Hand-over note after the customer visit

The buyer is a consumer brand that sells toys through supermarkets and has them made under contract. They want a remote controlled dancing toy robot for children of six and up, 200,000 a year.

It has to stride forward and backward, turn left and right, and dance to its own music, with legs, arms and head moving and with its eyes and chest lit. It should cross a metre of hard floor within 30 seconds and keep step with music at 120 beats a minute. It answers the brand's existing 38 kHz infrared handset from 3 m away. The handset is not our job.

Standing in its box it may be 250 mm high, 185 mm wide and 100 mm deep. With cells it may weigh 500 g. It runs on three AA cells (4.5 V, each up to 14.5 x 50.5 mm) and takes about 2.5 W in play.

Children will hold its legs while it walks, push it along, drop it off a table and want to pose its arms. None of that may break it. Allow for 100 N pressing down on the head, 90 N pulling on an arm and 0.3 N·m twisting the head.

EN 71-1 and IEC 62115 apply. The cells may only be reached with a tool, no screw may come away when they are changed, and a stalled motor must not overheat.

The price aim is 7 US dollars ex works, without cells and handset. We are a plastics toy maker. Our tool shop will build moulds with two side slides at most, and the line assembles by hand with electric screwdrivers.

The designer's answer:

**What the numbers ask for**

I budget 350 g for the robot and 69 g for three cells: 419 g, or 4.1 N. A hand on the head adds 100 N, so each leg must carry about 50 N. One step a beat at 120 beats means 60 stride cycles a minute. A metre in 30 s is 33 mm/s. Every joint a child can reach needs something that gives way, or a stop.

**Striding without balancing**

A true walker must stand on one foot. With the shoes 75 mm apart and 43.6 mm wide, the weight would have to shift 16 mm sideways at every step just to reach a shoe's inner edge. That needs sideways joints, with their own drive. One-way rollers under swinging legs are cheaper, but only go forward.

So the legs swing for show and powered rollers do the travelling. Each shoe has a size 130 motor, three 10:30 gear stages (27:1) and a 22 mm roller with a TPE tread in the heel, with a free 10 mm roller in the toe, 60 mm ahead. Run together, the feet drive forward or back; run against each other, they turn the robot.

A tread must add the foot's own stride, 89 mm/s at its peak, to a walking speed of 50 mm/s. The controller therefore asks 150 mm/s at most. The motor at 7,000 rpm would give 299. Rated torque at the roller is 0.5 mN·m x 27 x 0.9³ = 9.8 mN·m, or 0.9 N at each tread.

**One motor for legs, arms and head**

Five small servos, at roughly a dollar each, would eat most of the price. One more 130 motor and a set of levers do the same dance. Four spur stages give 97:1, so the crankshaft turns at 72 rpm: 144 steps a minute.

Two cranks, set 180° apart, each have a throw of 2.6 mm and run in a slotted lever 15 mm above the hip. That swings the leg by asin(2.6/15) = 10° each way, and the foot by 19 mm in all. The same lever reaches up to rock the arm on its side by 15.4°, against its leg, and the left one turns the head by 15.4°.

If the rollers fail to follow and both shoes scrape (friction 0.6), each leg needs 0.6 x 2.05 N x 56 mm = 69 N·mm. Through the cranks that is 69 x (2.6/12.4 + 2.6/17.6) = 25 N·mm. The drive is rated at 0.5 x 97.2 x 0.9⁴ = 32, which leaves 7 for arms, head and friction.

The left crank's disc is a cam. It works a small switch each time the legs pass, from which the controller times the rollers.

**Keeping the soles flat**

A shoe fixed to a leg that swings 10° would move its toe roller, 36 mm ahead, by 6 mm. So the shoe pivots at the ankle, and a link 7 mm behind hip and ankle makes a parallelogram with the leg. A 9 N spring 10 mm ahead of the ankle loads that link with 9 x 10/7 = 13 N and takes up the play. The two springs resist 2 x 9 x 10 = 180 N·mm; the robot tips over its toes at 4.1 x 36 = 148, so they hold.

**Where it gives way**

- **Legs:** six springy acetal fingers in a notched ring let the output gear slip at about 90 N·mm, an estimate still to be tested. The stalled motor would give 140.
- **Arms:** a sprung ratchet with eight seats lets a child pose them in clicks of 45°.
- **Head:** a tail on the neck post meets shelves in the back at 16°, which take a twist past the driven swing. Within the swing the driving fork takes it: 300 N·mm / 24.6 mm = 12 N.
- **Feet:** at 27:1 the spur train can be driven backward when the robot is pushed. A stalled motor puts 43 N·mm / 7.5 mm = 5.8 N on the last wheel's teeth, some 20 MPa where acetal yields at about 60, so no clutch is fitted.

**Two rods carry the robot**

Two 3 mm steel rods cross the gear case; the legs hang on the front one and the levelling links on the rear. With 50 N in the middle of the leg's outer bearing, 17.9 mm beyond the case, the front rod sees 50 x 17.9 / 2.65 = 338 MPa. Mild steel would bend at 235, so the rods are made from boron steel and hardened; tempered to bolt class 8.8, it yields at 640. Forked ribs in the back hold the rods' tubes close to the hips. The crankshaft is 3 mm hexagon bar, simply sawn: cranks and clutch grip its flats.

**Skins that part where the joints are**

At 200,000 a year everything plastic is injection moulded. Head and torso split into front and rear, through ears, neck, shoulders and hips, so those openings need no slides. Only the shoe and drive roller need two slides, and the shoulder cap one. Shoes, soles, caps, levers and links fit both sides, which saves tools.

Skins, lenses and gear case are ABS, with 1.6 mm shell walls; it shrinks evenly and takes solvent cement. Gears, levers and joint pieces are acetal, which runs well on steel and ABS with grease. Acetal cements badly, so those pieces are keyed, pressed, trapped or screwed. Screws, spigots and a 0.8 mm lip hold the main seams.

**Power and wires**

The cells lie across the back in a bay 55.2 x 43.8 mm, which takes three of 50.5 x 14.5. A 1.1 A resettable fuse sits straight after the plus contact, then the slide switch, then the board. Each motor has its own 0.2 A resettable fuse against its 0.53 A stall. The receiver sits under the crown lens, and a 28 mm speaker faces a grille in the back of the head. LEDs light eyes and chest.

Nine leads climb inside the neck post, laid in from its open side. Each foot motor's pair runs through hip and leg, by holes its plug can pass. Slit ribs grip the leads clear of the levers.

**Building it face down**

Gear case, feet, legs, arms and head are built first. The front torso lies on its face and takes the chassis, plugs, arms and head from above. The back locks them with four screws, and undoing those four opens it for repair. The battery door has one captive screw.

**Check against the brief**

- **Size:** 226 x 165 x 89 mm standing square, within 250 x 185 x 100. The backward lean named below makes it about 95 deep, by estimate; to be measured.
- **Mass:** 419 g budgeted. An estimate from the pieces is 454 g. Both are under 500; to be weighed. At 454 g the scraping shoes ask 27 of the drive's 32 N·mm, and tipping 160 of the springs' 180.
- **Travel and turning:** all four ways provided. A metre takes 20 s at the set speed; to be tested on worn cells.
- **Tempo:** 144 steps a minute at 4.5 V are a fifth more than the 120 asked; holding the beat, also on worn cells, is to be tested.
- **Handset range:** to be tested; the receiver looks upward.
- **Power:** three motors at an estimated 0.15 A take 2.0 W and the lamps 0.14 W, which leaves 0.34 W for sound and control. Loud peaks will pass 2.5 W; the mean is to be tested, and the volume set by it.
- **100 N on the head:** over the ankles the front rod holds, at 338 of 640 MPa. Further back, each link loads the rear rod with 7 N more per millimetre; that is to be worked out, and the rest of the path tested.
- **90 N on an arm:** it ends on two 1.1 mm ribs at each shoulder. Pulled outward at the hand, the arm levers on its cap and loads them about fourfold; they must be calculated for that, then tested.
- **Head twist:** stopped at 16°, only 0.6° past the driven swing; short of that, fork, lever and crank take the load. Strength to be tested.
- **Holding, pushing and posing:** each has its release, but a leg forced at the very end of its stride can't turn the crank, so lever and crank pin need a strength sum; that and life are to be tested.
- **Falls, EN 71-1, IEC 62115:** to be tested, a stalled motor's heat too. The tool-only door and captive screw are in place; the motor fuses are specified, but not in the model yet.
- **Moulds and assembly:** met; two slides at most, and 37 screws driven by hand.
- **Price:** not costed; the sum against 7 dollars must come before moulds are ordered. Three plain motors, shared left and right pieces and a sawn crankshaft serve it.

Three weak spots stay open. The ankle springs make the robot stand about 2° back, by estimate; a longer link must correct it. Ground clearance is 1.5 mm, so it is for hard floors only. Nothing senses a table's edge; the buyer must be asked whether it needs a sensor.

design.py (build123d, millimetres) builds the pieces and their assembly, and ends with product, the parts list, where each made piece names the folder of its shop programs. Its other words: bodies: what moves as one, the first standing still; joins: how the copies of a body hold; joints: a tree, each at 0 in the pose drawn; holds_by: the pair that keeps a setting, or hand, or load; flexible: thin and springy; loops: pins that close a linkage; couples: gears, screws, belts and cables; followers: pushed along until they touch; rolls: how it runs on the floor; springs: their two ends; cables: drawn only; order: each copy with the way it comes from, and how far; show: about six seconds of the product at work; along: threaded on before the wire is fixed; yearly: how many are made in a year; spec: the ratings, loads, sizes and flows of such a product; drives: what moves each axis. Part 1 of 4:

FILE: design.py
"""Remote controlled dancing toy robot. The face looks toward -y; the robot's left hand is at +x."""

import math
from bisect import bisect
from functools import cache
from itertools import accumulate

from build123d import *

# The infrared handset is a unit of its own and is left out

# ---- Mouldings in general
WALL = 1.6
RIB = 1.1
DRAFT = 1  # degrees
BORE_DRAFT = 0.6  # degrees, on bosses, ribs and wells
LIP = 0.8  # height of the lip on head and torso seams
PLAY = 0.2  # running fits between mouldings, on the diameter; all are greased
CEMENT = 0.05  # bond line
FRONT, REAR = 1, -1
LEFT, RIGHT = 1, -1
OUTER, INNER = 1, -1

# ---- Thread-forming screws: thread, length, head, head height, pilot, clearance, boss
SHELL_SCREW = dict(d=2.6, length=8, head=4.9, high=2.1, pilot=2, clear=2.9, boss=5.2)
WASHER_HEAD = (7.5, 0.6)  # on the shoulders' screws, across and thick
SMALL_SCREW = dict(d=2.2, length=6.5, head=4.2, high=1.8, pilot=1.7, clear=2.5, boss=4.4)
WELL, WELL_WALL, WELL_FLOOR = 5.4, 1.1, 1.4  # wall and floor
SPIGOT, SPIGOT_H = 4.2, 1.2  # on each shell boss, locates the two halves

# ---- Axes
HEAD_Z = 182
SHOULDER_X, SHOULDER_Z = 42, 128
LEG_X = 37.5
HIP_Z, ANKLE_Z = 76, 20
CRANK_Z, THROW = 91, 2.6
LEVEL_Y = 7  # the levelling link lies this far behind hip and ankle
ROCKER = 21  # shoulder axis to its pin in the leg lever
FORK_Z = 115

# ---- Head, about its centre: a barrel round the ear axis
HEAD_BARREL = [(0, 40.3), (8, 39.7), (16, 37.8), (24, 34.9), (32, 31.5), (39, 28.5)]  # x, radius
DRUM_R, DRUM_X, DRUM_EDGE = 27.8, 50.5, 4
DRUM_GROOVE = (42.6, 1.6, 0.4)  # x, wide, deep
CAP_RISE, BROW_BEVEL, BROW_R = 1.3, 1.3, 38
BROW = [(0, -47), (11, -46.2), (20, -43), (24.8, -35.5), (27.1, -22), (28, 0)]  # a quarter of the raised cap; x, way round from the top at that radius
CROWN_RISE, INSERT_RISE, INSERT_R = 2.2, 3.7, 44
CROWN_PLAN = [(0, -31), (6.5, -29.8), (11.3, -24.5), (13.8, -13), (14.7, 0)]  # a quarter; x, y
INSERT_PLAN = [(0, -19.5), (4.5, -18), (7.6, -13), (9.5, -6.5), (10, 0)]
BEADS, BEAD_D, BEAD_DEEP, BEAD_INSET = 24, 1.6, 0.3, 1.4  # the beaded edge of the crown's lens
FLANGE_W, FLANGE_T = 1.6, 1.2  # of lenses and crown, inside the shells
EYE_X, EYE_Z, EYE_D = 21.8, -3, 19
EYE_BALL = (3.2, 27.2, 13.8)  # the dome's centre lies inboard and forward; its radius
EYE_FACETS, EYE_FACET_R = 16, 6.4  # a ring of beads inside the dome
EYE_SEAT, EYE_LED_Y = 28, 31
LED_SOCKET = (5.2, 3.1)  # outside and bore, for a 3 mm LED
RECEIVER_Z = 37
EAR_D, EAR_RING, EAR_BOSS_D, EAR_BOSS, EAR_BACK = 38.6, 3, 22, 5, -2.9
EAR_SPOKES, EAR_SPOKE = 8, (8.3, 12.4, 1.1, EAR_BOSS - 0.2)  # ribs over the edge of the boss; radius from and to, wide, top
EAR_FLUTES, EAR_FLUTE = 40, (14.5, 17.9, 0.9, EAR_RING - 1.9)  # the same, inside the outer ring
MOUTH = [(-3.8, -14.5), (3.8, -14.5), (0, -18.3)]
HEAD_SCREWS = [(s * 26, z) for s in (1, -1) for z in (24.5, -24.5)]
SPEAKER_Y, CLAMP_X, CLAMP_T = 30, 18.5, 1.5
GRILLE = [(0, 1), (4.5, 6), (9, 12)]  # radius, holes
GRILLE_D = 2
EYES = [(hand * EYE_X, EYE_Z) for hand in (LEFT, RIGHT)]

# ---- Neck
NECK_D, NECK_BORE, NECK_FLANGE, NECK_KEY = 12, 6.4, 20, 8.3
FORK_LENGTH, FORK_BALL = 27, 3.4
SADDLE_Z, CHIN_Z, HEAD_FLOOR_Z = 139.6, 141.4, 144.8
LOW_FLANGE, HEAD_LIFT, LOCK_X = (131.3, 133.7), 4, 8.3  # the head is laid in so high, then pushed down over the lever's ball; ribs of the back close the gap over this flange
NECK_STOP, TAIL_R, STOP_X, STOP_Y, STOP_W, STOP_T = 16, 14.5, 6.2, 8.6, 5.5, 2  # at so many degrees the flange's tail meets a shelf of the back
TAIL_REST_W = 10  # a ledge of the back, under that tail, keeps the head from nodding

# ---- Torso; rows are x, lowest z, highest z, depth from the seam, fullness below and above
TORSO_FRONT = [(0, 58.5, SADDLE_Z, 38, (3.8, 4.8)), (10, 59.8, SADDLE_Z + 0.1, 37.6, (3.8, 4.7)), (18, 63, 141.3, 36, (4, 4.2)), (25, 67, 143.6, 32.8, (4, 3.7)),
               (30, 71, 142.2, 28.8, (4, 3.3)), (39.8, 77, 138.5, 24, (3.6, 3))]
TORSO_REAR = [(*row[:3], depth, (4.2, 4.2)) for row, depth in zip(TORSO_FRONT, (28, 28, 28, 27.5, 26.5, 24))]
TORSO_END = 6
PELVIS_X, PELVIS_Z = 28, 88.5  # the hip recess
BELT_LINE = [(0, 89.5), (10, 90.3), (19, 93.5), (27, 97), (34, 98), (46, 98)]  # its upper edge; x, z
BELT_REAR = [(0, 98), (20, 98), (46, 98)]
BELT_W, BELT_RISE, GROOVE_W, GROOVE_DEEP = 7.5, 1, 2.4, 0.6
BUCKLE = [(-13.5, 86.5), (-13.5, 79.5), (-10.5, 75.5), (10.5, 75.5), (13.5, 79.5), (13.5, 86.5)]
SIDE_PAD = [(29, 148), (26.5, 139.5), (24.5, 135), (29, 131), (33, 124), (34.8, 115), (35, 107), (38, 104.5), (47, 104.5), (50, 125), (45, 150)]
PAD_RISE = 0.8
CHEST_STUDS = [(17.2, 138.6, 2.6), (19.7, 135.4, 2.6), (20.7, 79, 4.6)]  # x, z, diameter
COLLAR_LINE = [(0, 131.6), (8, 132.2), (14, 134.2), (14.8, 136.4), (13.8, 138.3), (18, 139.5), (23, 141), (23.5, 149), (0, 152)]  # its recess; x, z
COLLAR_PLAN = [(0, -13.5), (8, -12.6), (13.3, -9.5), (14.1, -6.2), (13.4, -0.5), (16.5, 4.5), (21.5, 6), (22.6, 8.8), (21, 11.4), (16, 10.6), (11, 9.8), (7, 8), (0, 6.5)]
COLLAR_AT, COLLAR_LEAN = (0, -20, 138), 45  # the plane of that outline leans forward
COLLAR_Y, COLLAR_SINK, COLLAR_RISE = 6, 0.6, 0.5
LENS_LINE = [(0, 95.3), (10, 96.7), (18, 101.5), (24.5, 108.3), (30, 111.5), (31.6, 116), (30, 124.5), (27, 129.5), (22, 131.3), (17, 129.3), (13.5, 124), (9.5, 119), (0, 117)]
LENS_RISE, CHEST_LED_Z = 3.2, 108
CHEST_LED_Y = -33.5
BEZEL_W, BEZEL_RISE = 2, 0.6
DIMPLES, DIMPLE_D, DIMPLE_DEEP, DIMPLE_INSET = 48, 1.5, 0.3, 2.8  # the textured border of the lens, as one row on its face
TORSO_SCREWS = [(s * x, z) for s in (1, -1) for x, z in ((25, 138.3), (33.8, 94.5))]
HUMP_LINE = [(0, 73), (21, 73), (26, 80), (26, 86), (27, 88.8), (31.6, 88.8), (31.6, 134), (28, 138), (0, 138)]  # the battery box on the back
HUMP_Y, HUMP_Z, HUMP_R = 34.5, 110, 150
SHOULDER_D = 9  # journal
HIP_WINDOW = (78.5, 11, 7.5)  # z, half of its length and of its height

# ---- Battery bay for three AA cells (IEC R6, 14.5 x 50.5), switch and board
CELL_PITCH, BAY_Z, BAY_X, BAY_FLOOR = 14.6, 112.1, 27.6, 17
CELL_Y = BAY_FLOOR + 7.2
CELL_ZS = [BAY_Z + k * CELL_PITCH for k in (1, 0, -1)]
BAY_LOW, BAY_HIGH = BAY_Z - 1.5 * CELL_PITCH, BAY_Z + 1.5 * CELL_PITCH
DOOR_T, DOOR_SCREW_Z, DOOR_SEAT = 1.5, 83, 28.4
DOOR_HOLE, SCREW_NECK = 2.3, (1.9, 2)  # the door's screw is captive: its neck, across and long, lies in a hole smaller than its thread
DOOR_LINE = [(0, 77.5), (6, 77.5), (8, 89.6), (29, 89.6), (29, BAY_HIGH), (0, BAY_HIGH)]
TAB_X, TAB_W, TAB_Y = 16.5, 6, (29.3, 30.6)
NAIL_NOTCH = (28, 30, HUMP_Z - 4, HUMP_Z + 4)  # beside the door; x from and to, z from and to
CONTACT_T, CONTACT_W, CONTACT_SLOT, CONTACT_STOP = 0.4, 11, 1, 1.1
SWITCH_X, SWITCH_Y, SWITCH_Z, SWITCH_EARS, SWITCH_PITCH, SWITCH_TRAVEL, SWITCH_LEVER = -33.3, 16, 111, 7.5, 3, 2.5, 10
BOARD_W, BOARD_H, BOARD_T, BOARD_R, BOARD_Y, BOARD_Z = 54, 23, 1.6, 1, -21, 123.6
BOARD_SCREWS = [(-7, 3.4), (7, 3.4)]  # from its middle
CONNECTORS = {  # the socket across, thick and deep, its well, the plug's head, and the pin row's distance from the mouth or middle
    "Motor": dict(series="JST PH", ways=2, pitch=2, amps=2, size=(5.9, 4.8, 7.6), well=4.8, head=2, row=6.25, upright=False),
    "Battery": dict(series="JST XH", ways=2, pitch=2.5, amps=3, size=(7.4, 5.75, 7), well=4.7, head=2.8, row=0.5, upright=True),
    "Head": dict(series="Molex PicoBlade", ways=9, pitch=1.25, amps=1, size=(13, 3.2, 4.2), well=2.5, head=1.5, row=-0.45, upright=True),
    "Chest": dict(series="Molex PicoBlade", ways=2, pitch=1.25, amps=1, size=(4.25, 3.4, 5.5), well=2.5, head=1.5, row=4.45, upright=False),
    "Sensor": dict(series="Molex PicoBlade", ways=3, pitch=1.25, amps=1, size=(5.5, 3.2, 4.2), well=2.5, head=1.5, row=-0.45, upright=True),
}
SOCKETS = {"J1": ("Battery", 23, 6, 90), "J2": ("Motor", 15.8, -11.2, 0), "J3": ("Motor", -23.5, -11.2, 0), "J4": ("Motor", 23, -11.2, 0),
           "J5": ("Head", 12.4, 8.7, 0), "J6": ("Chest", 2.4, -11.2, 0), "J7": ("Sensor", -23.3, 8.2, 0)}  # kind, middle of the mouth on the board, turn

# ---- Gears: 20 degree involutes, the same in all three drives
MODULE, PINION, WHEEL, OUTPUT, SHIFT, BACKLASH = 0.5, 10, 30, 36, 0.3, 0.1
FACE, PINION_FACE, STAGE_STEP, PIN_D = 2, 2.9, 2.6, 2
CENTRES = MODULE * (PINION + WHEEL) / 2
MOTOR_X, MOTOR_PINION_X, FIRST_GEAR_X = 9, 13.5, 11.6
GEAR_XS = [FIRST_GEAR_X - k * STAGE_STEP for k in range(3)]
OUTPUT_X = GEAR_XS[2] + PINION_FACE - STAGE_STEP
GEAR_LENGTH, END_PLAY = FACE + PINION_FACE, 0.2
MOTOR_PINION_D = 6.1  # topped, so that the seat of the motor's boss passes over it
WEB, WEB_DEEP = (3.6, 5.8), 0.3  # the recess in a wheel's face, which sinks the scars of its pin gates; radius from and to

# ---- Body drive
CLOSE = 0.08  # the first and the last mesh are drawn so much closer, for the play of the motor's seat and the crank's journals
LAST_CENTRES, LAST_ANGLE = MODULE * (PINION + OUTPUT) / 2 - CLOSE, 127
CRANK_AXIS, HIP_AXIS, LEVEL_AXIS = (0, CRANK_Z), (0, HIP_Z), (LEVEL_Y, HIP_Z)
ROD_AXES = [HIP_AXIS, LEVEL_AXIS]
THIRD = (LAST_CENTRES * math.cos(math.radians(LAST_ANGLE)), CRANK_Z + LAST_CENTRES * math.sin(math.radians(LAST_ANGLE)))
BODY_AXES = [(THIRD[0] - CENTRES, THIRD[1] - drop) for drop in (2 * CENTRES - CLOSE, CENTRES, 0)] + [THIRD, CRANK_AXIS]  # motor, three gears, crank
BODY_RATIO = (WHEEL / PINION) ** 3 * OUTPUT / PINION
BOX, BOX_R, BOX_WALL = (-28.8, 11.6, 70.6, 111.2), 4, 1.4  # y from and to, z from and to
BOX_FLOOR_X, BOX_SPLIT_X, BOX_X, ROD_TUBE_X = 2.6, 13, 20.2, 23.1
BOX_SCREWS = [(-25.1, 107.6), (7.8, 107.4), (7.8, 81.4)]
BOX_SPIGOT, BOX_PLAY, BOX_SLOT = 3.6, 0.08, 0.3  # two spigots set the cover: the one by the rods in a bore, the farthest in a slot so much longer each way
FAR_SPIGOT, NEAR_SPIGOT = BOX_SCREWS[::2]
CUP_D, CUP_BORE, CUP_SEAT, CUP_RING_X, CUP_CUT = 10, 7.4, 1.4, 17.2, 2  # the cover's cup that seats the motor's boss; short of its ring it is cut away so far over its axis, for the first wheel
BODY_PIN, BODY_PIN_XS = 12, (7, 7, 4.4)  # length, where each starts
HEX, CRANK_HUB, CRANK_PIN, CRANK_X, CRANK_T = 3, 6, 4, 20.4, 2.3
CAM_HIGH, CAM_LOW, CAM_RAMP = 5, 3.9, 30  # the crank's disc is a cam: its radii, and degrees of each ramp; the ramps pass the switch as the legs pass each other
CRANK_HUB_X = OUTPUT_X + FACE + 0.02
CRANK_PRESS, CRANK_SEAT = 0.06, 6  # interference across the flats, and the length of that seat, which has no draft
CLUTCH_X, CLUTCH_LENGTH, CLUTCH_R, CLUTCH_BASE, CLUTCH_HUB = -8.6, 15.15, 5.5, 2.4, (5.6, 7.6)  # the hub across and long
PAWLS, PAWL_T, PAWL_GAP, NOSE_LENGTH = 6, (1.5, 0.95), 1.7, 2  # the clutch's springy fingers: thick at root and tip
RING_R, RING_DEEP, NOTCHES, NOTCH_R = (5.6, 7.7), 2.3, 12, 6.4  # the output gear's ring, inside and outside; its notches have flanks at 45 degrees
CLUTCH_SLIP = 0.09  # N m, greased: each finger gives 0.7 under 2 N; the motor stalls at 0.11 on spent cells
SENSOR, SENSOR_Y, PLUNGER = (6, 8, 2.7), -6, (2, 1.5)  # the crank's switch long, wide and thick, and its face; its plunger wide and thick
SENSOR_SCREW, SENSOR_PEG, SENSOR_EAR, PEG_D = (-8.5, 83.4), (-9, 92.5), 0.9, 1.4
PLUNGER_RANGE, SENSOR_TAGS, SENSOR_TAG = (-1.3, 0.7), (1.5, -1.5), 3
ROD_D, ROD_LENGTH, ROD_SEAT = 3, 88, 3  # two alike, for the legs and for the levelling links; the length that is pressed in
ROD_PRESS, PINION_PRESS, ROD_POINT = 0.03, 0.04, 0.3  # interference, under the knurls of rods and motor shafts; the rods' chamfer
LEVER_X, LEVER_T, LEVER_W, YOKE_W = 24.6, 2.6, 8, 9.6  # the yoke is its part round the crank's slot
KEY_W, KEY_Z, KEY_END_X = 6, 5, 31.4  # the lever's boss that keys into the leg
ROCKER_X, ROCKER_T, ROCKER_PIN, ROCKER_HUB = 27.6, 2.2, 2.6, 13
ROCKER_HUB_X, ARM_SHIFT = 37.05, 2.8  # an arm is laid in so far out, then pushed home; ribs of the back close the gap behind its hub
STUB, STUB_HEAD, STUB_END_X = 5, 9, 30.1
DETENT, DETENT_R, DETENTS = 0.6, 4.4, 8  # the shoulder's ratchet: height and reach of the cap's ridge, grooves in the link; it lets go at 0.075 N m
SHOULDER_SPRING = dict(wire=0.7, outer=7, coils=3, free=9.2, fitted=5.5)  # 12 N
CRADLE_XS, LIP_T, LIP_DEEP, LEAD_IN = (-11, 16), 1.6, 4.5, 0.8  # the ribs that seat the gearbox, and their lips
SADDLE_X, SADDLE_Y, SADDLE_W = 21.5, 5.3, 5.85  # the ribs that fork the rear rod's tubes

# ---- Wire ways in the torso
COMB_X, COMB_SPAN, COMB_Y, COMB_ZS, COMB_DEEP = 23.5, (21.1, 26.6), -14.8, (97, 82), 5.4  # slit tabs of the chest, which grip the leads ahead of the levers
GUARD_X, GUARD_Y, GUARD_Z, GUARD_ROOF = -21.5, -11, (97.5, 120), 5  # a wall of the back, between the battery leads' loop and the right lever
BACK_COMBS, BACK_COMB_Y, BACK_COMB_DEEP = [(GUARD_X, 93.6), (-10, 97.5), (16, 97.5)], 12, 2.7  # x, z; they grip the battery leads behind the gearbox
FUSE, FUSE_X, FUSE_Y, FUSE_PITCH, FUSE_LEG = (7, 2.2), -32.6, 12.6, 5, 0.5  # square and thick

# ---- Foot drive
TREAD_D, TREAD_X, TREAD_ROOM = 22, (-8, 4), 1
DRUM_AF, DRUM_SHOULDER, DRUM_FLANGE, TREAD_STRETCH = 11, 12.6, (12.4, 0.85), 0.5  # the tread is stretched over the flange, across and thick, and lies between it and the shoulder
AXLE_Y, AXLE_Z = 24, TREAD_D / 2
FOOT_AXES = [(AXLE_Y - k * CENTRES, AXLE_Z) for k in (3, 2, 1, 0)]  # motor, two gears, roller
FOOT_RATIO = (WHEEL / PINION) ** 3
ROLLER_X = OUTPUT_X + STAGE_STEP
TOE_ROLLER_D, TOE_ROLLER_W, TOE_ROLLER_Y = 10, 12.4, -36
GEAR_PINS = [(*FOOT_AXES[1], 10.3, 8, 11.4, 16.7), (*FOOT_AXES[2], 6.1, 12, 8.8, 16.9)]  # y, z, start, length, faces of its two posts
AXLES = [(*FOOT_AXES[3], -13.5, 30, -9.4, 14.3), (TOE_ROLLER_Y, TOE_ROLLER_D / 2, -12, 24, -6.4, 6.4)]  # the same
FOOT_PINS = GEAR_PINS + AXLES
POST_W, POST_LEAD = 4.6, 0.8  # a post's cheeks stand so far over its pin, as a lead-in
FOOT_CRADLE_XS = (-10, 7)
SOLE_T, SOLE_SCREWS, SOLE_SEAM = 1.3, [(13.9, -25), (-14, 11)], 6.5

# ---- Ankle: a spring ahead of it presses the shoe against the levelling link behind it, which takes up all play.
# The robot tips over its toes before the springs give; a toe that is forced up leaves the link, and meets the leg
ANKLE_PEG, ANKLE_FACE, ANKLE_IN = 5, 22.3, 17.6
SEATED = 0.14  # the bores of hip, ankle and link lie so far off their pins, the way that the spring seats them: their play, and a part of the linkage's give
LINK_T, LINK_W, LINK_HUB, LINK_FUNNEL, LINK_GUIDE_Z = 3, 5.4, 5.2, 4.2, 52
TRUNNION = (3, 6.2)  # across and over both ends: a pin through the link's foot, which slots in the shoe's well guide
ANKLE_SPRING = dict(wire=0.7, outer=7, coils=8, free=27, fitted=19.5)  # 9 N
SPRING_Y, SPRING_Z, SPRING_GUIDE = -10, 22.5, 3  # its foot; a notched rib guides it so far under its shelf
SHELF_Z, SHELF_W = SPRING_Z + ANKLE_SPRING["fitted"], 10
WELL_FLARE, WELL_TOP = 16, 34  # degrees; the shoe's wells for spring and link leave room for the leg's swing, with its play and give

# ---- Arm, about the shoulder; rows are z, inner x, outer x, depth from the seam, fullness inside and outside
CAP_PROFILE = [(0, 13.8), (5, 15.4), (11, 16.5), (16, 16.9), (21, 17.2)]  # x, radius
CAP_RIM = [(17.5, 18), (19, 6), (18, -3), (14.2, -10.5), (7.2, -18)]  # x, z
CAP_STUDS = [(2, 0.6), (6.3, -0.8), (10.9, -2.8)]
CAP_LIP = (2.4, 0.3)  # the band along its rim, wide and proud
UPPER_ARM_R, UPPER_ARM_X = 10.5, 19.5
FIN, FIN_Y = [(8, 2), (8, 13.8), (14.5, 14.5), (19, 4.5), (19, 2)], 2.6  # it rises on the seam into the cap's hood; x, z
LEDGE, LEDGE_Y = (8, 17, 4, 5.6), 12.9  # it crosses the hood; x from and to, z from and to
FOREARM = [(-35, 15.5, 40, 11, (2.6, 2.6)), (-24, 12.2, 40.7, 12.8, (2.3, 2.4)), (-16, 10.7, 39, 13, (2.1, 2.3)), (-8, 10, 35, 11.5, (2.1, 2.2)), (6, 5.5, 26, 8, (2.1, 2.1))]
HAND = [(-57.5, 20.5, 35.5, 13, (2.3, 5)), (-48, 15, 35.7, 14, (2.2, 5)), (-43, 17, 35.7, 13.7, (2.2, 5)), (-37.5, 20.5, 35.5, 12.3, (2.3, 5)), (-31, 24, 34, 6, (2.3, 3))]
HAND_BACK_X, HAND_BACK_Z, HAND_BACK = 34.3, -46.5, (23, 18.5, 6.2)  # across, high, proud
HAND_PEG = 3.6
THUMB = ((19.5, -47.5), (13.8, -57.5))  # root, tip
FINGER, FINGER_LIFT = ((30.5, -54.5), (22.3, -64)), (-2, 2)  # off the seam, at root and tip
FINGER_JOINT = 0.72  # so much of a finger is its thicker first joint
STRIPE = [(20, -23.4), (27, -24), (36.5, -22.5), (38, -20.3), (35.5, -15.8), (33, -16.5), (27, -20.3), (21, -22.2)]
ARM_SCREWS = [(26, -13), (26, -47)]

# ---- Leg, about the floor under its seam; rows are z, front y, rear y, width from the seam, fullness
FLARE = [(3, -35, 35, 25.7, 3.5), (20, -31, 31.5, 25.3, 3.2), (31, -26.8, 29, 23.2, 2.9), (40, -23, 25, 19.8, 2.6), (48, -17.5, 18.5, 15.3, 2.5), (54, -12.5, 13, 11.3, 2.5)]
KNEE = [(45.5, -14.5, 15, 12.6, 2.6), (50, -16.2, 16.7, 14.6, 2.6), (56, -16.2, 16.7, 15.3, 2.6), (61, -15, 15.3, 14, 2.6), (66, -11, 11, 10.2, 2.5)]
KNUCKLE = [(58, -12.5, 12.5, 12, 2.4), (65, -12.8, 12.8, 12.4, 2.4), (70, -13.5, 13.5, 13.7, 2.3), (86.8, -13.6, 13.6, 13.9, 2.2)]
KNUCKLE_DOME, KNUCKLE_FLAT, KNUCKLE_INNER = 13.3, 8.6, (12, 14, 20, 21)
KNEE_SLOPE = ((61.5, KNUCKLE_FLAT), (56, 16))  # z, width: the inner half clears the belly
SIDE_PLATE = [(-40, 33), (-26.5, 32.3), (-23.5, 28), (-14.5, 8), (-12, 6), (11, 6), (13.5, 8), (15.5, 18), (20, 27), (27, 35.5), (40, 37), (40, 95), (-40, 95)]  # y, z
CUFF = [(-36, 47), (-22, 42.5), (-17.5, 31), (-11.5, 10), (10.5, 10), (12.5, 19), (17, 29), (24, 39), (36, 45), (42, 20), (30, -4), (-36, -4)]
CUFF_RISE = 0.7
SHIN_PANEL = [(-10.5, 31), (10.5, 31), (5, 49), (-5, 49)]
KNEE_PAD = [(-9, 51.5), (9, 51.5), (9, 60), (6, 62), (-6, 62), (-9, 60)]
VENTS = [(-15.5, 41.5, 5, 18), (-14.5, 36.5, 4.4, 18), (16, 43.5, 1.8, -15), (15, 39, 2.6, -15), (13.5, 34.5, 3.2, -15)]  # y, z, long, slant
KNUCKLE_SCREW = (-14.2, 79)
SHIN_SCREWS = [(-18, 39), (18.5, 39)]
DISC_D, DISC_T, DISC_X, DISC_TILT, DISC_PEG = 19, 1.5, 25.5, 6, 2.2
DISC_LINES, DISC_DOTS = [((-1, 0.5), (-6.2, -4.4)), ((1, -0.5), (0.5, -7.6))], [(-4.5, 2), (2, 4), (4.5, -2.5)]
WIRE_HOLE = (-9.5, -4.6, 73.3, 79.6)  # y from and to, z from and to; the foot motor's plug passes

# ---- Shoe, about the floor under the ankle; rows are y, lowest x, highest x, height over the sole, fullness
SOLE_Z, SOLE_TOP = 1.5, 4.5
SHOE_HOLE = (-9.9, -5, 1.5, 7.8)  # x from and to, y from and to: a keyhole that the motor's plug passes
GRIP_X, GRIP_Y, WIRE_GRIP = -7.45, -0.6, 0.9  # its slot grips the leads there
SHOE_SEAM = (0.6, 0.2)  # the line down its middle, wide and deep; it is a groove in one moulding
SHOE = [(-49, -21.6, 21.6, 20.6, 3), (-18, -21.8, 21.8, 22, 3.1), (0, -21.8, 21.8, 23.8, 3.3), (12, -21.7, 21.7, 23.3, 3.1), (39.5, -21.3, 21.3, 22.3, 2.9)]
SHOE_ENDS = ((23, 2.35), (19, 2.5))
INSTEP, INSTEP_Z, INSTEP_END = [(y, -15, 15, 12, 2.8) for y in (-24, 0, 23)], 21, (13, 3)

# ---- Bought parts
MOTOR_D, MOTOR_FLATS, MOTOR_BODY, MOTOR_CAP, MOTOR_TABS, MOTOR_TAB_X = 20.1, 15.1, 25, 5, 3, 6.6  # size 130
MOTOR_SHAFT, MOTOR_SHAFT_L, MOTOR_BOSS, MOTOR_BOSS_H = 2, 9, 6.1, 1.6
SPEAKER_D = 28  # outside diameter
SPEAKER_H = 5  # depth over all
SPEAKER_RIM = 2  # width of the gasket on the rim
SPEAKER_RIM_H = 0.6  # gasket thickness
SPEAKER_TRAY = 2.6  # basket depth, rim to floor
SPEAKER_FLOOR = 22  # diameter of the basket's floor
SPEAKER_CUP = 13.5  # magnet cup diameter
SPEAKER_VENT = 2.2  # vents in the floor
RECEIVER = (6, 7, 3)
CELL_LENGTH, CONTACT_BOSS = 50.3, 1.6


# ======== Shapes that the pieces are built from

def along(at, way, distance):
    return Vector(at) + Vector(way) * distance


def peg(at, way, d, length, draft=0.0):
    """A round pin of diameter d at its start; it narrows by the draft, or widens if that is negative."""
    plane = Plane(origin=at, z_dir=way)
    if not draft:
        return Solid.make_cylinder(d / 2, length, plane)
    return Solid.make_cone(d / 2, d / 2 - length * math.tan(math.radians(draft)), length, plane)


def block(x0, x1, y0, y1, z0, z1):
    return Solid.make_box(abs(x1 - x0), abs(y1 - y0), abs(z1 - z0), Plane((min(x0, x1), min(y0, y1), min(z0, z1))))


def corners(u0, u1, v0, v1):
    return [(u0, v0), (u1, v0), (u1, v1), (u0, v1)]


def both(half, straight=False):
    """A closed outline from its right half, which starts and ends on the middle line; a straight one needs no corners there."""
    return [*(half[1:-1] if straight else half), *((-u, v) for u, v in half[-2:0:-1])]


def oval(quarter):
    return both([*quarter, *((u, -v) for u, v in quarter[-2::-1])])


def grown(points, by):
    """The closed outline moved outward."""
    turn = math.copysign(1, sum(a[0] * b[1] - a[1] * b[0] for a, b in zip(points, points[1:] + points[:1])))
    out = []
    for a, p, b in zip(points[-1:] + points, points, points[1:] + points[:1]):
        s, t = (Vector(p) - Vector(a)).normalized(), (Vector(b) - Vector(p)).normalized()
        move = (s + t) * (turn * by / (1 + s.dot(t)))
        out.append((p[0] + move.Y, p[1] - move.X))
    return out


def outline(points, plane, level, smooth=False):
    spots = [plane.from_local_coords((u, v, level)) for u, v in points]
    return Wire([Edge.make_spline(spots, periodic=True)]) if smooth else Wire.make_polygon(spots)


def prism(points, plane, start, end, draft=0.0, grow=0.0, smooth=False):
    """An outline on the plane, drawn out from start to end; it narrows by the draft on the way."""
    first = outline(grown(points, grow), plane, start, smooth)
    if not draft:
        return Solid.extrude(Face(first), plane.z_dir * (end - start))
    last = grown(points, grow - abs(end - start) * math.tan(math.radians(draft)))
    if smooth:
        return Solid.make_loft([first, outline(last, plane, end, smooth)], ruled=True)
    low, high = ([plane.from_local_coords((u, v, w)) for u, v in ring] for ring, w in ((grown(points, grow), start), (last, end)))
    sides = [Face(Wire.make_polygon([low[k - 1], low[k], high[k], high[k - 1]])) for k in range(len(low))]
    return Solid(Shell([Face(first), Face(Wire.make_polygon(high)), *sides])).fix()


def bevelled(foot, top, way, low, high):
    """All that a sloping edge shuts in, from level low to level high along the way. The edge rises from one closed line in space to another."""
    way, middle = Vector(way), sum(foot, Vector()) / len(foot)
    base = [(p + middle) / 2 + way * (low - ((p + middle) / 2).dot(way)) for p in foot]
    lid = [p + way * (high - p.dot(way)) for p in top]
    run = [0, *accumulate((b - a).length for a, b in zip(foot, foot[1:] + foot[:1]))]
    return Solid.make_loft([Wire([Edge.make_spline(ring, periodic=True, parameters=run)]) for ring in (base, foot, top, lid)], ruled=True)


def drawn(sketch, plane, start, end, draft=0.0):
    """A sketch of lines and arcs on the plane, drawn out from start to end; it narrows by the draft."""
    face = (plane.offset(start) * sketch.face())
    way = plane.z_dir * (end - start)
    if face.normal_at().dot(way) < 0:
        face = -face
    return Solid.extrude_taper(face, way, draft) if draft else Solid.extrude(face, way)


def rounded(u0, u1, v0, v1, radius):
    with BuildSketch() as shape:
        with Locations(((u0 + u1) / 2, (v0 + v1) / 2)):
            RectangleRounded(u1 - u0, v1 - v0, radius)
    return shape.sketch


def slot(a, b, width):
    with BuildSketch() as shape:
        SlotCenterPoint(((a[0] + b[0]) / 2, (a[1] + b[1]) / 2), b, width)
    return shape.sketch


def turned(points, axis=Axis.Z):
    """A solid of revolution from a closed outline of (radius, place along the axis)."""
    plane = Plane(origin=axis.position, z_dir=axis.direction)
    return Solid.revolve(Face(Wire.make_polygon([plane.from_local_coords((r, 0, w)) for r, w in points])), 360, axis)


def section(row, place, past, lean, steps=14):
    """Half of a superellipse that stands on the seam and leans in from it for draft."""
    u, v0, v1, high, n0, n1 = row
    mid, half, high = (v0 + v1) / 2, (v1 - v0) / 2, high + past
    lean = min(lean * high, 0.5 * half)
    fine = []
    for k in range(401):
        t, power = k * math.pi / 400, 2 / (n1 if k < 200 else n0)
        rise = math.sin(t) ** power if 0 < k < 400 else 0
        fine.append((mid + (half - lean * rise) * math.copysign(abs(math.cos(t)) ** power, math.cos(t)), high * rise - past))
    run = [0, *accumulate(math.dist(a, b) for a, b in zip(fine, fine[1:]))]
    points = [fine[0]]
    for k in range(1, steps):
        i = bisect(run, s := run[-1] * k / steps) - 1
        points.append([a + (b - a) * (s - run[i]) / (run[i + 1] - run[i]) for a, b in zip(fine[i], fine[i + 1])])
    points = [place(u, v, w) for v, w in (*points, fine[-1])]
    ways = [(place(u, -lean, way * high) - place(u, 0, 0)).normalized() * (run[-1] / steps) for way in (1, -1)]
    return Wire([Edge.make_spline(points, ways, parameters=list(range(steps + 1)), scale=False)])


def laid(rows, grow, ends, count):
    """The rows moved out by grow, with their ends closed, at even steps on curves that never overshoot.
    An end is (depth, fullness) of its dome, or None if it is cut square."""
    rows = [[*r[:4], *(r[4] if isinstance(r[4], tuple) else (r[4], r[4]))] for r in rows]
    for k, way, end in ((0, 1, ends[0]), (-1, -1, ends[1])):
        rows[k][0] += way * end[0] if end else 0
    near = [(rows[max(k - 1, 0)], rows[min(k + 1, len(rows) - 1)]) for k in range(len(rows))]
    rows = [[r[0], *(r[i] + way * grow * math.hypot(1, (b[i] - a[i]) / (b[0] - a[0])) for i, way in ((1, -1), (2, 1), (3, 1))), *r[4:]] for r, (a, b) in zip(rows, near)]
    for way, end in ((1, ends[0]), (-1, ends[1])):
        if end:
            (u, v0, v1, high, *full), rest = (rows[0], rows) if way > 0 else (rows[-1], rows[::-1])
            mid, depth = (v0 + v1) / 2, end[0] + grow
            dome = [[u - way * depth * (1 - f ** end[1]) ** (1 / end[1]), mid + (v0 - mid) * f, mid + (v1 - mid) * f, high * f, *full] for f in (0.16, 0.3, 0.45, 0.6, 0.72, 0.82, 0.9, 0.96)]
            rows = (dome + rest)[::way]
    steps = [math.hypot(b[0] - a[0], max(abs(q - p) for p, q in zip(a[1:3], b[1:3]))) for a, b in zip(rows, rows[1:])]
    rates = [[(q - p) / h for p, q in zip(a, b)] for a, b, h in zip(rows, rows[1:], steps)]
    slopes = [rates[0], *([2 * p * q / (p + q) if p * q > 0 else 0 for p, q in zip(a, b)] for a, b in zip(rates, rates[1:])), rates[-1]]
    out = []
    for i in range(count):
        s, k = i * sum(steps) / (count - 1), 0
        while k < len(steps) - 1 and s > steps[k]:
            s, k = s - steps[k], k + 1
        t, h = s / steps[k], steps[k]
        out.append([(1 + 2 * t) * (1 - t) ** 2 * a + t * (1 - t) ** 2 * h * p + t * t * (3 - 2 * t) * b + t * t * (t - 1) * h * q
                    for a, b, p, q in zip(rows[k], rows[k + 1], slopes[k], slopes[k + 1])])
    return out


def hull(rows, place, grow=0.0, ends=(None, None), past=1.5, count=16):
    """One side of a sculpted body, lofted through its rows and grown by so much. It reaches a little past its seam."""
    rows, past = laid(rows, grow, ends, count), past - grow / 8
    near = [(rows[max(k - 1, 0)], rows[min(k + 1, len(rows) - 1)]) for k in range(len(rows))]
    steep = [min(math.hypot(1, max(abs(b[1] - a[1]), abs(b[2] - a[2])) / (b[0] - a[0])), 4) for a, b in near]
    skin = Shell.make_loft([section(r, place, past, math.tan(math.radians(DRAFT)) * s) for r, s in zip(rows, steep)]).face()
    edges = skin.edges().sort_by(lambda e: (e @ 0.5).dot(place(0, 0, 1) - place(0, 0, 0)))
    chords = [Edge.make_line(e @ 0, e @ 1) for e in edges[2:]]
    return Solid(Shell([skin, Face(Wire([*edges[:2], *chords])), *(Face(Wire([e, chord])) for e, chord in zip(edges[2:], chords))])).fix()


def surface(shape, at, way):
    """Where a line that comes in against this way first meets the shape."""
    return max((p for p, _ in shape.find_intersection_points(Axis(at, way))), key=lambda p: p.dot(Vector(way)))


def solid(shape):
    return max(shape.solids(), key=lambda s: s.volume)


def common(shape, *others):
    for other in others:
        shape = Compound((shape & other).solids())
    return shape


def beyond(plane, level, way):
    """All that lies on one side of a level over the plane."""
    return prism(corners(-300, 300, -300, 300), plane, level, level + way * 300)


def between(plane, start, end):
    return prism(corners(-300, 300, -300, 300), plane, start, end)


def ball(at, radius, poles=(1, 0, 0), seam=(0, 0, -1)):
    return Solid.make_sphere(radius, Plane(at, seam, poles))


def flats(sides, across, turn=0):
    """The corners of a regular polygon, from its size across the flats."""
    radius = across / 2 / math.cos(math.pi / sides)
    return [(radius * math.cos(a), radius * math.sin(a)) for a in (math.radians(turn + k * 360 / sides) for k in range(sides))]


def round_about(shape, count):
    return [shape.rotate(Axis.Z, k * 360 / count) for k in range(count)]


def on_x(axis, x):
    return Vector(x, *axis)


def x_peg(axis, start, end, d, draft=0.0):
    """A pin along x through (y, z)."""
    return peg(on_x(axis, start), (math.copysign(1, end - start), 0, 0), d, abs(end - start), draft)


def y_peg(spot, start, end, d, draft=0.0):
    """A pin along y through (x, z)."""
    return peg((spot[0], start, spot[1]), (0, math.copysign(1, end - start), 0), d, abs(end - start), draft)


def y_rib(x0, x1, z0, z1, start, end, draft=-BORE_DRAFT):
    """A rib or pocket of that section at y = start; it thickens on the way to y = end."""
    return prism(corners(x0, x1, z0, z1), Plane.XZ, -start, -end, draft)


def z_rib(x0, x1, y0, y1, start, end, draft=-BORE_DRAFT):
    return prism(corners(x0, x1, y0, y1), Plane.XY, start, end, draft)


# A screwed seam: the screw goes the given way, from a well in one half into a boss of the other.

def boss(at, way, screw=SHELL_SCREW, length=45):
    return peg(at, way, screw["boss"], length, -BORE_DRAFT)


def spigot(at, way):
    return peg(along(at, way, 0.5), -Vector(way), SPIGOT, SPIGOT_H + 0.5)


def pilot(at, way, depth, screw=SHELL_SCREW):
    return peg(along(at, way, -2), way, screw["pilot"] + 0.05, depth + 2, BORE_DRAFT)


def depth_to(room, at, way):
    """How deep a pilot hole may go: nearly to the wall."""
    return min((surface(room, at, way) - Vector(at)).length - 0.5, 19)


def well_tube(at, way, length=45):
    return peg(at, -Vector(way), WELL + 2 * WELL_WALL, length, -BORE_DRAFT)


def head_seat(at, way):
    return along(at, way, -SPIGOT_H - WELL_FLOOR)


def well_bore(at, way, length=45):
    seat, back = SPIGOT_H + WELL_FLOOR, SHELL_SCREW["clear"] / 2
    socket, flare_out = (SPIGOT + PLAY) / 2, length * math.tan(math.radians(BORE_DRAFT))
    return turned([(0, -1), (socket, -1), (socket, SPIGOT_H), (back, SPIGOT_H), (back, seat), (WELL / 2, seat), (WELL / 2 + flare_out, length), (0, length)], Axis(at, -Vector(way)))


# ======== The skin: the outer bodies that shells and covers are cut from

@cache
def barrel(grow):
    """The head's bare barrel, without the ear drums."""
    spots = grown([*((-x, r) for x, r in HEAD_BARREL[:0:-1]), *HEAD_BARREL, (46, 25.5), (46, 0), (-46, 0), (-46, 25.5)], grow)[:2 * len(HEAD_BARREL) - 1]
    spots = [Vector(x, 0, -r) for x, r in spots]
    ends = [Vector(spots[-1].X, 0, 0), Vector(spots[0].X, 0, 0)]
    rim = Wire([Edge.make_spline(spots), *Wire.make_polygon([spots[-1], *ends, spots[0]], close=False).edges()])
    return Solid.revolve(Face(rim), 360, Axis.X).rotate(Axis.X, 5)


def brow(grow):
    """The bevelled edge of the cap that lies over the head."""
    def ring(out, lift):
        spots = [(x, way / BROW_R, surface(barrel(grow), (x, 0, 0), (0, 0, 1)).Z + lift) for x, way in grown(oval(BROW), out)]
        return [Vector(x, r * math.sin(angle), r * math.cos(angle)) for x, angle, r in spots]
    return bevelled(ring(BROW_BEVEL, -0.4), ring(-BROW_BEVEL, CAP_RISE + 0.4), (0, 0, 1), 0, 50)


@cache
def head_body(grow):
    r, x, edge = DRUM_R + grow, DRUM_X + grow, DRUM_EDGE + grow
    with BuildPart() as drum:
        with BuildSketch(Plane.XZ) as profile:
            Polygon((-x - 1.6, 0), (-x + 0.4, -r), (x - 0.4, -r), (x + 1.6, 0), align=None)
            fillet(profile.vertices().group_by(Axis.Y)[0], edge)
        revolve(axis=Axis.X)
    with BuildPart() as head:
        add(barrel(grow))
        add(drum.part.rotate(Axis.X, 5))
        add(common(barrel(grow + CAP_RISE), brow(grow)))
    return head.part


def torso_place(side):
    """The torso narrows away from its seam, which gives its flanks their draft."""
    taper = math.tan(math.radians(DRAFT)) / TORSO_FRONT[-1][0]
    return lambda x, z, depth: Vector(x * (1 - taper * depth), -side * depth, z)


@cache
def torso_hull(side, grow):
    rows = TORSO_FRONT if side == FRONT else TORSO_REAR
    return hull([*((-r[0], *r[1:]) for r in rows[:0:-1]), *rows], torso_place(side), grow, ((TORSO_END, 2.1),) * 2, count=29)


def hip_recess(hand, side, grow):
    return prism([(hand * x, z) for x, z in corners(PELVIS_X, 60, 40, PELVIS_Z)], Plane.XZ, -side * 3, side * 45, -DRAFT, -grow)


def shoulder_boss(hand, grow):
    """It carries the line of the shoulder cap on into the torso."""
    r, x = CAP_PROFILE[0][1] + grow, SHOULDER_X - 0.2 + grow
    return turned([(0, 30), (r - 4.5, 30), (r - 0.2, x - 0.5), (0, x + 0.2)], Axis((0, 0, SHOULDER_Z), (hand, 0, 0)))


def hump_barrel(grow):
    return peg((-40, HUMP_Y - HUMP_R, HUMP_Z), (1, 0, 0), 2 * (HUMP_R + grow), 80)


def band(line, low, high):
    """The strip between two heights over a line, from side to side."""
    whole = [*((-x, z) for x, z in line[:0:-1]), *line]
    return [*((x, z + low) for x, z in whole), *((x, z + high) for x, z in whole[::-1])]


def ribbon(line, low, high, side, draft):
    """That strip drawn out toward one side, with flowing edges."""
    def rim(level, inset):
        spots = [Vector(x, -level, z) for x, z in band(line, low + inset, high - inset)]
        lower, upper = spots[:len(spots) // 2], spots[len(spots) // 2:]
        return Wire([Edge.make_spline(lower), Edge.make_line(lower[-1], upper[0]), Edge.make_spline(upper), Edge.make_line(upper[-1], lower[0])])
    return Solid.make_loft([rim(-side * 3, 0), rim(side * 45, 48 * math.tan(math.radians(draft)))], ruled=True)


@cache
def torso_body(side, grow):
    """One side of the torso without its relief."""
    with BuildPart() as torso:
        add(torso_hull(side, grow))
        if side == REAR:
            add(common(prism(both(HUMP_LINE, True), Plane.XZ, -8, -40, DRAFT, grow), hump_barrel(grow)))
        for hand in (LEFT, RIGHT):
            add(shoulder_boss(hand, grow))
            add(hip_recess(hand, side, grow), mode=Mode.SUBTRACT)
    return torso.part


def evenly(points, count):
    """Evenly spaced points on the smooth closed line through these."""
    edge = outline(points, Plane.XY, 0, smooth=True).edge()
    return [(p.X, p.Y) for p in (edge @ (k / count) for k in range(count))]


def lens_edge(count):
    return evenly(both(LENS_LINE), count)


def bezel():
    """The bevelled rim round the chest lens."""
    foot, top = ([surface(torso_hull(FRONT, lift), (x, 0, z), (0, -1, 0)) for x, z in grown(lens_edge(40), out)] for out, lift in ((BEZEL_W, -0.3), (BEZEL_W / 4, BEZEL_RISE + 0.3)))
    return common(bevelled(foot, top, (0, -1, 0), 10, 45), torso_hull(FRONT, BEZEL_RISE))


@cache
def torso_skin(side):
    line = BELT_LINE if side == FRONT else BELT_REAR
    raised = [prism([(hand * x, z) for x, z in SIDE_PAD], Plane.XZ, -side * 3, side * 45, BORE_DRAFT, smooth=True) for hand in (LEFT, RIGHT)]
    with BuildPart() as torso:
        add(torso_hull(side, 0))
        add(ribbon(line, 0.4, GROOVE_W, side, -BORE_DRAFT) - torso_hull(side, -GROOVE_DEEP), mode=Mode.SUBTRACT)
        add(common(ribbon(line, -BELT_W, 0.9, side, BORE_DRAFT), torso_hull(side, BELT_RISE)))
        for pad in raised:
            add(common(pad, torso_hull(side, PAD_RISE)))
        if side == FRONT:
            add(common(prism(BUCKLE, Plane.XZ, 33, 41, 35, 3.2), torso_hull(side, BELT_RISE + 0.6)))
            add(bezel())
            for x, z, d in CHEST_STUDS:
                add([common(y_peg((hand * x, z), -10, -45, d), torso_hull(side, 0.5)) for hand in (LEFT, RIGHT)])
        else:
            add(common(prism(both(HUMP_LINE, True), Plane.XZ, -8, -40, DRAFT), hump_barrel(0)))
        for hand in (LEFT, RIGHT):
            add(shoulder_boss(hand, 0))
            add(hip_recess(hand, side, 0), mode=Mode.SUBTRACT)
    return torso.part


def arm_place(side):
    return lambda z, x, depth: Vector(x, -side * depth, z)


@cache
def forearm(side, grow):
    return hull(FOREARM, arm_place(side), grow, ((3.5, 2.4), (5, 1.8)), past=1, count=30)


@cache
def arm_body(side, grow):
    """One side of the left arm: upper arm, forearm and hand."""
    rows = [(x, -UPPER_ARM_R, UPPER_ARM_R, UPPER_ARM_R, 2) for x in (-1, 4, UPPER_ARM_X)]
    with BuildPart() as arm:
        add(hull(HAND, arm_place(side), grow, ((4.5, 2.2), None), past=0.9, count=25))
        add(prism(corners(HAND_BACK_X + grow, 50, -70, -25), Plane.XZ, -side * 3, side * 20, -BORE_DRAFT), mode=Mode.SUBTRACT)
        add(forearm(side, grow))
        add(hull(rows, torso_place(side), grow, (None, (UPPER_ARM_R, 2)), past=0.7))
        add(prism(corners(-10, WALL - grow, -20, 20), Plane.XZ, -side * 3, side * 20, -BORE_DRAFT), mode=Mode.SUBTRACT)
    return arm.part


def digit(ends, side, wide, deep, lifts):
    """Thumb or finger: it may splay away from the seam. Gives its body and the plane of its flat side."""
    root, tip = (Vector(x, -side * lift, z) for (x, z), lift in zip(ends, lifts))
    way, length = (tip - root).normalized(), (tip - root).length
    across = way.cross(Vector(0, 1, 0)).normalized()
    up = way.cross(across) * math.copysign(1, way.cross(across).Y * -side)
    rows = [(0, -wide / 2 - 0.4, wide / 2 + 0.4, deep + 0.8, 2.6), (length, -wide / 2 + 0.1, wide / 2 - 0.1, deep - 2.2, 2.4)]
    return hull(rows, lambda u, v, w: root + way * u + across * v + up * w, 0, (None, (4, 2)), past=0, count=24), Plane(root, way, up)


def digits(side):
    (root, tip), (low, high) = FINGER, FINGER_LIFT
    joint = [a + (b - a) * FINGER_JOINT for a, b in zip((*root, low), (*tip, high))]
    return [digit(FINGER, side, 4.4, 9, FINGER_LIFT), digit((root, joint[:2]), side, 5.6, 10.4, (low, joint[2])), *([digit(THUMB, side, 4.2, 7.5, (-0.5, -0.5))] if side == FRONT else [])]


def leg_place(half):
    return lambda z, y, width: Vector(half * width, y, z)


@cache
def flare(half, grow):
    return hull([(FLARE[0][0] + grow / 2, *FLARE[0][1:]), *FLARE[1:]], leg_place(half), grow, past=1, count=12)


@cache
def knee(half, grow):
    return hull(KNEE, leg_place(half), grow, past=0.9, count=11)

@cache
def leg_body(half, grow):
    """One half of the left leg: flare, knee band and hip knuckle."""
    rows = KNUCKLE if half == OUTER else [(*row[:3], width, row[4]) for row, width in zip(KNUCKLE, KNUCKLE_INNER)]
    with BuildPart() as leg:
        add(flare(half, grow))
        add(knee(half, grow))
        add(hull(rows, leg_place(half), grow, (None, (KNUCKLE_DOME, 2)), past=0.8))
        if half == INNER:
            (z0, w0), (z1, w1) = KNEE_SLOPE
            add(prism([(-w0, 100), (-w0, z0), (-w1, z1), (-30, z1), (-30, 100)], Plane.XZ, -30, 30, grow=-grow), mode=Mode.SUBTRACT)
    return leg.part


@cache
def leg_skin(half):
    with BuildPart() as leg:
        add(leg_body(half, 0))
        add(common(prism(CUFF, Plane.YZ, -half * 3, half * 30), flare(half, CUFF_RISE)))
        if half == OUTER:
            add(common(prism(SHIN_PANEL, Plane.YZ, 8, 30), flare(half, 0.5)))
            add(common(prism(KNEE_PAD, Plane.YZ, 5, 30), knee(half, 0.6)))
    return leg.part


@cache
def shoe_body(grow):
    with BuildPart() as shoe:
        add(hull(SHOE, lambda y, x, high: Vector(x, y, SOLE_TOP + high), grow, SHOE_ENDS, past=1, count=29))
        add(hull(INSTEP, lambda y, x, high: Vector(x, y, INSTEP_Z + high), grow, (INSTEP_END, INSTEP_END), past=1, count=21))
    return shoe.part


def shoe_plan(grow):
    """The shoe's outline on its sole."""
    rows = laid(SHOE, grow, SHOE_ENDS, 19)
    return [*((r[2], r[0]) for r in rows), *((r[1], r[0]) for r in rows[::-1])]


@cache
def cap_body(grow):
    spots = [Vector(x - (grow if x == 0 else 0), r + grow, 0) for x, r in CAP_PROFILE]
    ends = [Vector(spots[-1].X, 0, 0), Vector(spots[0].X, 0, 0)]
    rim = Wire([Edge.make_spline(spots), *Wire.make_polygon([spots[-1], *ends, spots[0]], close=False).edges()])
    return Solid.revolve(Face(rim), 360, Axis.X).rotate(Axis.X, -85)


def cap_mouth():
    """What is cut off the shoulder cap to leave its hood."""
    spots = [Vector(x, -25, z) for x, z in CAP_RIM]
    rim = Wire([Edge.make_spline(spots), *Wire.make_polygon([spots[-1], (40, -25, spots[-1].Z), (40, -25, spots[0].Z), spots[0]], close=False).edges()])
    return Solid.extrude(Face(rim), (0, 50, 0))


# ======== Head

FORWARD, BACKWARD, UP = (0, -1, 0), (0, 1, 0), (0, 0, 1)
HEAD_SEAM = [(x, 0, z) for x, z in HEAD_SCREWS]
NECK_DIAMOND = [(NECK_KEY, 0), (0, NECK_KEY), (-NECK_KEY, 0), (0, -NECK_KEY)]


def crown_prism(grow):
    return prism(oval(CROWN_PLAN), Plane.XY, 15, 48, DRAFT, grow + 0.4, smooth=True)


def insert_prism(grow):
    return prism(oval(INSERT_PLAN), Plane.XY, 28, 48, DRAFT, grow + 0.2, smooth=True)


def insert_dome(grow):
    return ball((0, 0, HEAD_BARREL[0][1] + INSERT_RISE - INSERT_R), INSERT_R + grow)


def head_notches(grow=0.0):
    """Openings that the seam runs through: ears, crown and neck."""
    ears = [x_peg((0, 0), hand * (DRUM_X + EAR_BACK), hand * (DRUM_X + 3), EAR_D + PLAY + 2 * grow) for hand in (LEFT, RIGHT)]
    return [*ears, crown_prism(PLAY / 2 + grow) - barrel(-1), prism(NECK_DIAMOND, Plane.XY, CHIN_Z - HEAD_Z - 1, HEAD_FLOOR_Z - HEAD_Z + 2, grow=0.05 + grow)]


def eye_holes(grow=0.0):
    return [y_peg(eye, -EYE_SEAT + 1, -41, EYE_D + PLAY + 0.2 + 2 * grow, BORE_DRAFT) for eye in EYES]


@cache
def head_skin():
    x, wide, deep = DRUM_GROOVE
    chin = CHIN_Z - HEAD_Z
    with BuildPart() as head:
        add(head_body(0))
        for hand in (LEFT, RIGHT):
            add(turned([(DRUM_R - deep, x), (DRUM_R + deep, x - wide), (DRUM_R + deep, x + wide)], Axis((0, 0, 0), (hand, 0, 0))), mode=Mode.SUBTRACT)
        add(turned([(0, chin - 0.15), (NECK_FLANGE / 2, chin + 0.2), (NECK_FLANGE / 2, chin + 4), (0, chin + 4)]))
    return head.part


def head_fittings(side):
    """What both shells carry inside: the floor round the neck, and fingers behind the ear lenses."""
    floor = HEAD_FLOOR_Z - HEAD_Z
    fingers = [y_rib(*sorted((hand * (DRUM_X - 6), hand * (DRUM_X - 3.1))), z - RIB / 2, z + RIB / 2, -side * 12, -side * 27) for hand in (LEFT, RIGHT) for z in (-11, 11)]
    return [common(turned([(0, floor - 6), (16, floor - 6), (16, floor + 0.35), (0, floor - 0.2)]), beyond(Plane.XZ, 0 if side == FRONT else 2, side)), *fingers]


def rebate(body, plane, way):
    """The step in a rear shell's rim that takes the front shell's lip."""
    return common(body(-WALL / 2 + 0.05), between(plane, -way, way * (LIP + 0.15))) - body(-WALL - 0.15)


@cache
def make_head_front():
    with BuildPart() as room:
        add(head_body(-WALL))
        add(head_fittings(FRONT), mode=Mode.SUBTRACT)
        add([boss(at, FORWARD) for at in HEAD_SEAM], mode=Mode.SUBTRACT)
        add([y_peg(eye, -EYE_SEAT, -42, EYE_D + 2 * FLANGE_W - 0.3, -DRAFT) for eye in EYES], mode=Mode.SUBTRACT)
    with BuildPart() as shell:
        add(common(head_skin(), beyond(Plane.XZ, 0, FRONT)))
        add(common(head_body(-WALL / 2 - 0.05), between(Plane.XZ, -LIP, 0.5)))  # lip
        add(room.part, mode=Mode.SUBTRACT)
        add([*head_notches(), block(-NECK_KEY - 0.3, NECK_KEY + 0.3, 0, 2, -45, -30)], mode=Mode.SUBTRACT)
        add(eye_holes(), mode=Mode.SUBTRACT)
        add(prism(MOUTH, Plane.XZ, 30, 45), mode=Mode.SUBTRACT)
        add([spigot(at, FORWARD) for at in HEAD_SEAM])
        add([pilot(at, FORWARD, depth_to(barrel(-WALL), at, FORWARD)) for at in HEAD_SEAM], mode=Mode.SUBTRACT)
    return solid(shell.part)


@cache
def make_head_rear():
    rim = SPEAKER_Y - SPEAKER_RIM_H - 0.5
    seat = [(SPEAKER_D / 2 + 0.15, rim + 0.1), (SPEAKER_D / 2 + 0.15, SPEAKER_Y), (SPEAKER_D / 2 - 1, SPEAKER_Y), (SPEAKER_D / 2 - 1.2, 41), (SPEAKER_D / 2 + 1.4, 41), (SPEAKER_D / 2 + 1.2, rim + 0.1)]
    clamps = [(hand * CLAMP_X, rim, 0) for hand in (LEFT, RIGHT)]
    with BuildPart() as room:
        add(head_body(-WALL))
        add(head_fittings(REAR), mode=Mode.SUBTRACT)
        add([well_tube(at, FORWARD) for at in HEAD_SEAM], mode=Mode.SUBTRACT)
        add([turned(seat, Axis.Y), *(boss(at, BACKWARD, SMALL_SCREW, 12) for at in clamps)], mode=Mode.SUBTRACT)
    with BuildPart() as shell:
        add(common(head_skin(), beyond(Plane.XZ, 0, REAR)))
        add(room.part, mode=Mode.SUBTRACT)
        add(rebate(head_body, Plane.XZ, REAR), mode=Mode.SUBTRACT)
        add(head_notches(), mode=Mode.SUBTRACT)
        add([well_bore(at, FORWARD) for at in HEAD_SEAM], mode=Mode.SUBTRACT)
        add([pilot(at, BACKWARD, 6, SMALL_SCREW) for at in clamps], mode=Mode.SUBTRACT)
        with BuildSketch(Plane.XZ.offset(-SPEAKER_Y - 2)):  # grille
            for radius, holes in GRILLE:
                with PolarLocations(radius, holes):
                    Circle(GRILLE_D / 2)
        extrude(amount=-12, mode=Mode.SUBTRACT)
    return solid(shell.part)


@cache
def make_crown():
    under = CAP_RISE - WALL - CEMENT
    with BuildPart() as crown:
        add(common(barrel(CROWN_RISE), crown_prism(0)))
        add(common(barrel(under), crown_prism(FLANGE_W)))  # flange
        add(barrel(under - FLANGE_T), mode=Mode.SUBTRACT)
        add(common(barrel(CROWN_RISE - WALL), crown_prism(-1.4)), mode=Mode.SUBTRACT)
        add(insert_prism(PLAY / 2), mode=Mode.SUBTRACT)
    return solid(crown.part)


@cache
def make_crown_insert():
    under = CROWN_RISE - WALL - CEMENT
    wide, long, thick = RECEIVER
    with BuildPart() as room:
        add(common(insert_dome(-1.4), insert_prism(-1.3)))
        add(barrel(under - FLANGE_T))
        add(z_rib(-wide / 2 - 1.1, wide / 2 + 1.1, -long / 2 - 1.1, long / 2 + 1.1, RECEIVER_Z + 0.8, 46), mode=Mode.SUBTRACT)  # the receiver's socket
    with BuildPart() as insert:
        add(common(insert_dome(0), insert_prism(0)))
        add(Compound([peg((*spot, 30), UP, BEAD_D, 20) for spot in grown(evenly(oval(INSERT_PLAN), BEADS), -BEAD_INSET)]) - insert_dome(-BEAD_DEEP), mode=Mode.SUBTRACT)
        add(common(barrel(under), insert_prism(FLANGE_W - 0.2)))  # flange
        add(room.part, mode=Mode.SUBTRACT)
        add(z_rib(-wide / 2 - CEMENT, wide / 2 + CEMENT, -long / 2 - CEMENT, long / 2 + CEMENT, RECEIVER_Z, RECEIVER_Z + thick, 0), mode=Mode.SUBTRACT)
        add(peg((0, 0, RECEIVER_Z), UP, wide - 1, 5.5), mode=Mode.SUBTRACT)
    return solid(insert.part)


def eye_body(grow):
    """The left eye's dome about its own axis."""
    inboard, forward, radius = EYE_BALL
    return common(ball((-inboard, -forward, 0), radius + grow, UP, BACKWARD), y_peg((0, 0), -EYE_SEAT + 2, -45, EYE_D + 0.2 + 2 * grow, BORE_DRAFT))


@cache
def make_eye_lens():
    with BuildPart() as lens:
        add(eye_body(0))
        add(y_peg((0, 0), -EYE_SEAT + CEMENT, -EYE_SEAT + 3, EYE_D + 2 * FLANGE_W))  # flange
        add(beyond(Plane.XZ, EYE_SEAT - FLANGE_T, REAR), mode=Mode.SUBTRACT)
        add(eye_body(-1.4) - y_peg((0, 0), -EYE_LED_Y, -45, LED_SOCKET[0], -DRAFT), mode=Mode.SUBTRACT)
        add(common(Compound([y_peg(spot, -EYE_LED_Y, -45, BEAD_D) for spot in flats(EYE_FACETS, 2 * EYE_FACET_R)]), eye_body(BEAD_DEEP - 1.4)), mode=Mode.SUBTRACT)
        add(y_peg((0, 0), -EYE_LED_Y + 1, -EYE_LED_Y - 7.5, LED_SOCKET[1] + 0.05, BORE_DRAFT), mode=Mode.SUBTRACT)
    return solid(lens.part)


@cache
def make_ear_lens():
    r, boss_r, back = EAR_D / 2, EAR_BOSS_D / 2, EAR_BACK
    with BuildPart() as lens:
        with BuildSketch(Plane.XZ):
            Polygon((0, EAR_BOSS), (4, EAR_BOSS - 0.1), (4.5, EAR_BOSS - 0.5), (5, EAR_BOSS - 0.15), (boss_r - 3.5, EAR_BOSS - 0.3), (boss_r - 3, EAR_BOSS - 0.7), (boss_r - 2.5, EAR_BOSS - 0.35),
                    (boss_r - 0.6, EAR_BOSS - 0.5), (boss_r + 0.4, EAR_RING + 0.5), (r - 4.5, EAR_RING + 0.3), (r - 4, EAR_RING - 0.3), (r - 3.4, EAR_RING + 0.15), (r - 1.2, EAR_RING), (r - 0.15, EAR_RING - 1.2),
                    (r, back + FLANGE_T), (r + FLANGE_W, back + FLANGE_T), (r + FLANGE_W, back), (r - 1.4, back), (r - 1.6, EAR_RING - 1.6), (boss_r - 0.4, EAR_RING - 1.1), (boss_r - 1.4, EAR_BOSS - 2), (0, EAR_BOSS - 1.7), align=None)
        revolve(axis=Axis.Z)
        for count, (inner, outer, wide, level), root in ((EAR_SPOKES, EAR_SPOKE, EAR_RING + 0.3), (EAR_FLUTES, EAR_FLUTE, EAR_RING - 1)):
            add(round_about(prism([(inner, root), (outer, root), (outer - 0.4 * abs(level - root), level), (inner, level)], Plane.XZ, -wide / 2, wide / 2), count))
    return lens.part


@cache
def make_speaker_clamp():
    with BuildPart() as clamp:
        with BuildSketch():
            Circle(SPEAKER_D / 2)
            SlotCenterToCenter(2 * CLAMP_X, 6)
            Circle(SPEAKER_D / 2 - SPEAKER_RIM, mode=Mode.SUBTRACT)
            with GridLocations(2 * CLAMP_X, 0, 2, 1):
                Circle(SMALL_SCREW["clear"] / 2, mode=Mode.SUBTRACT)
        extrude(amount=CLAMP_T)
    return clamp.part
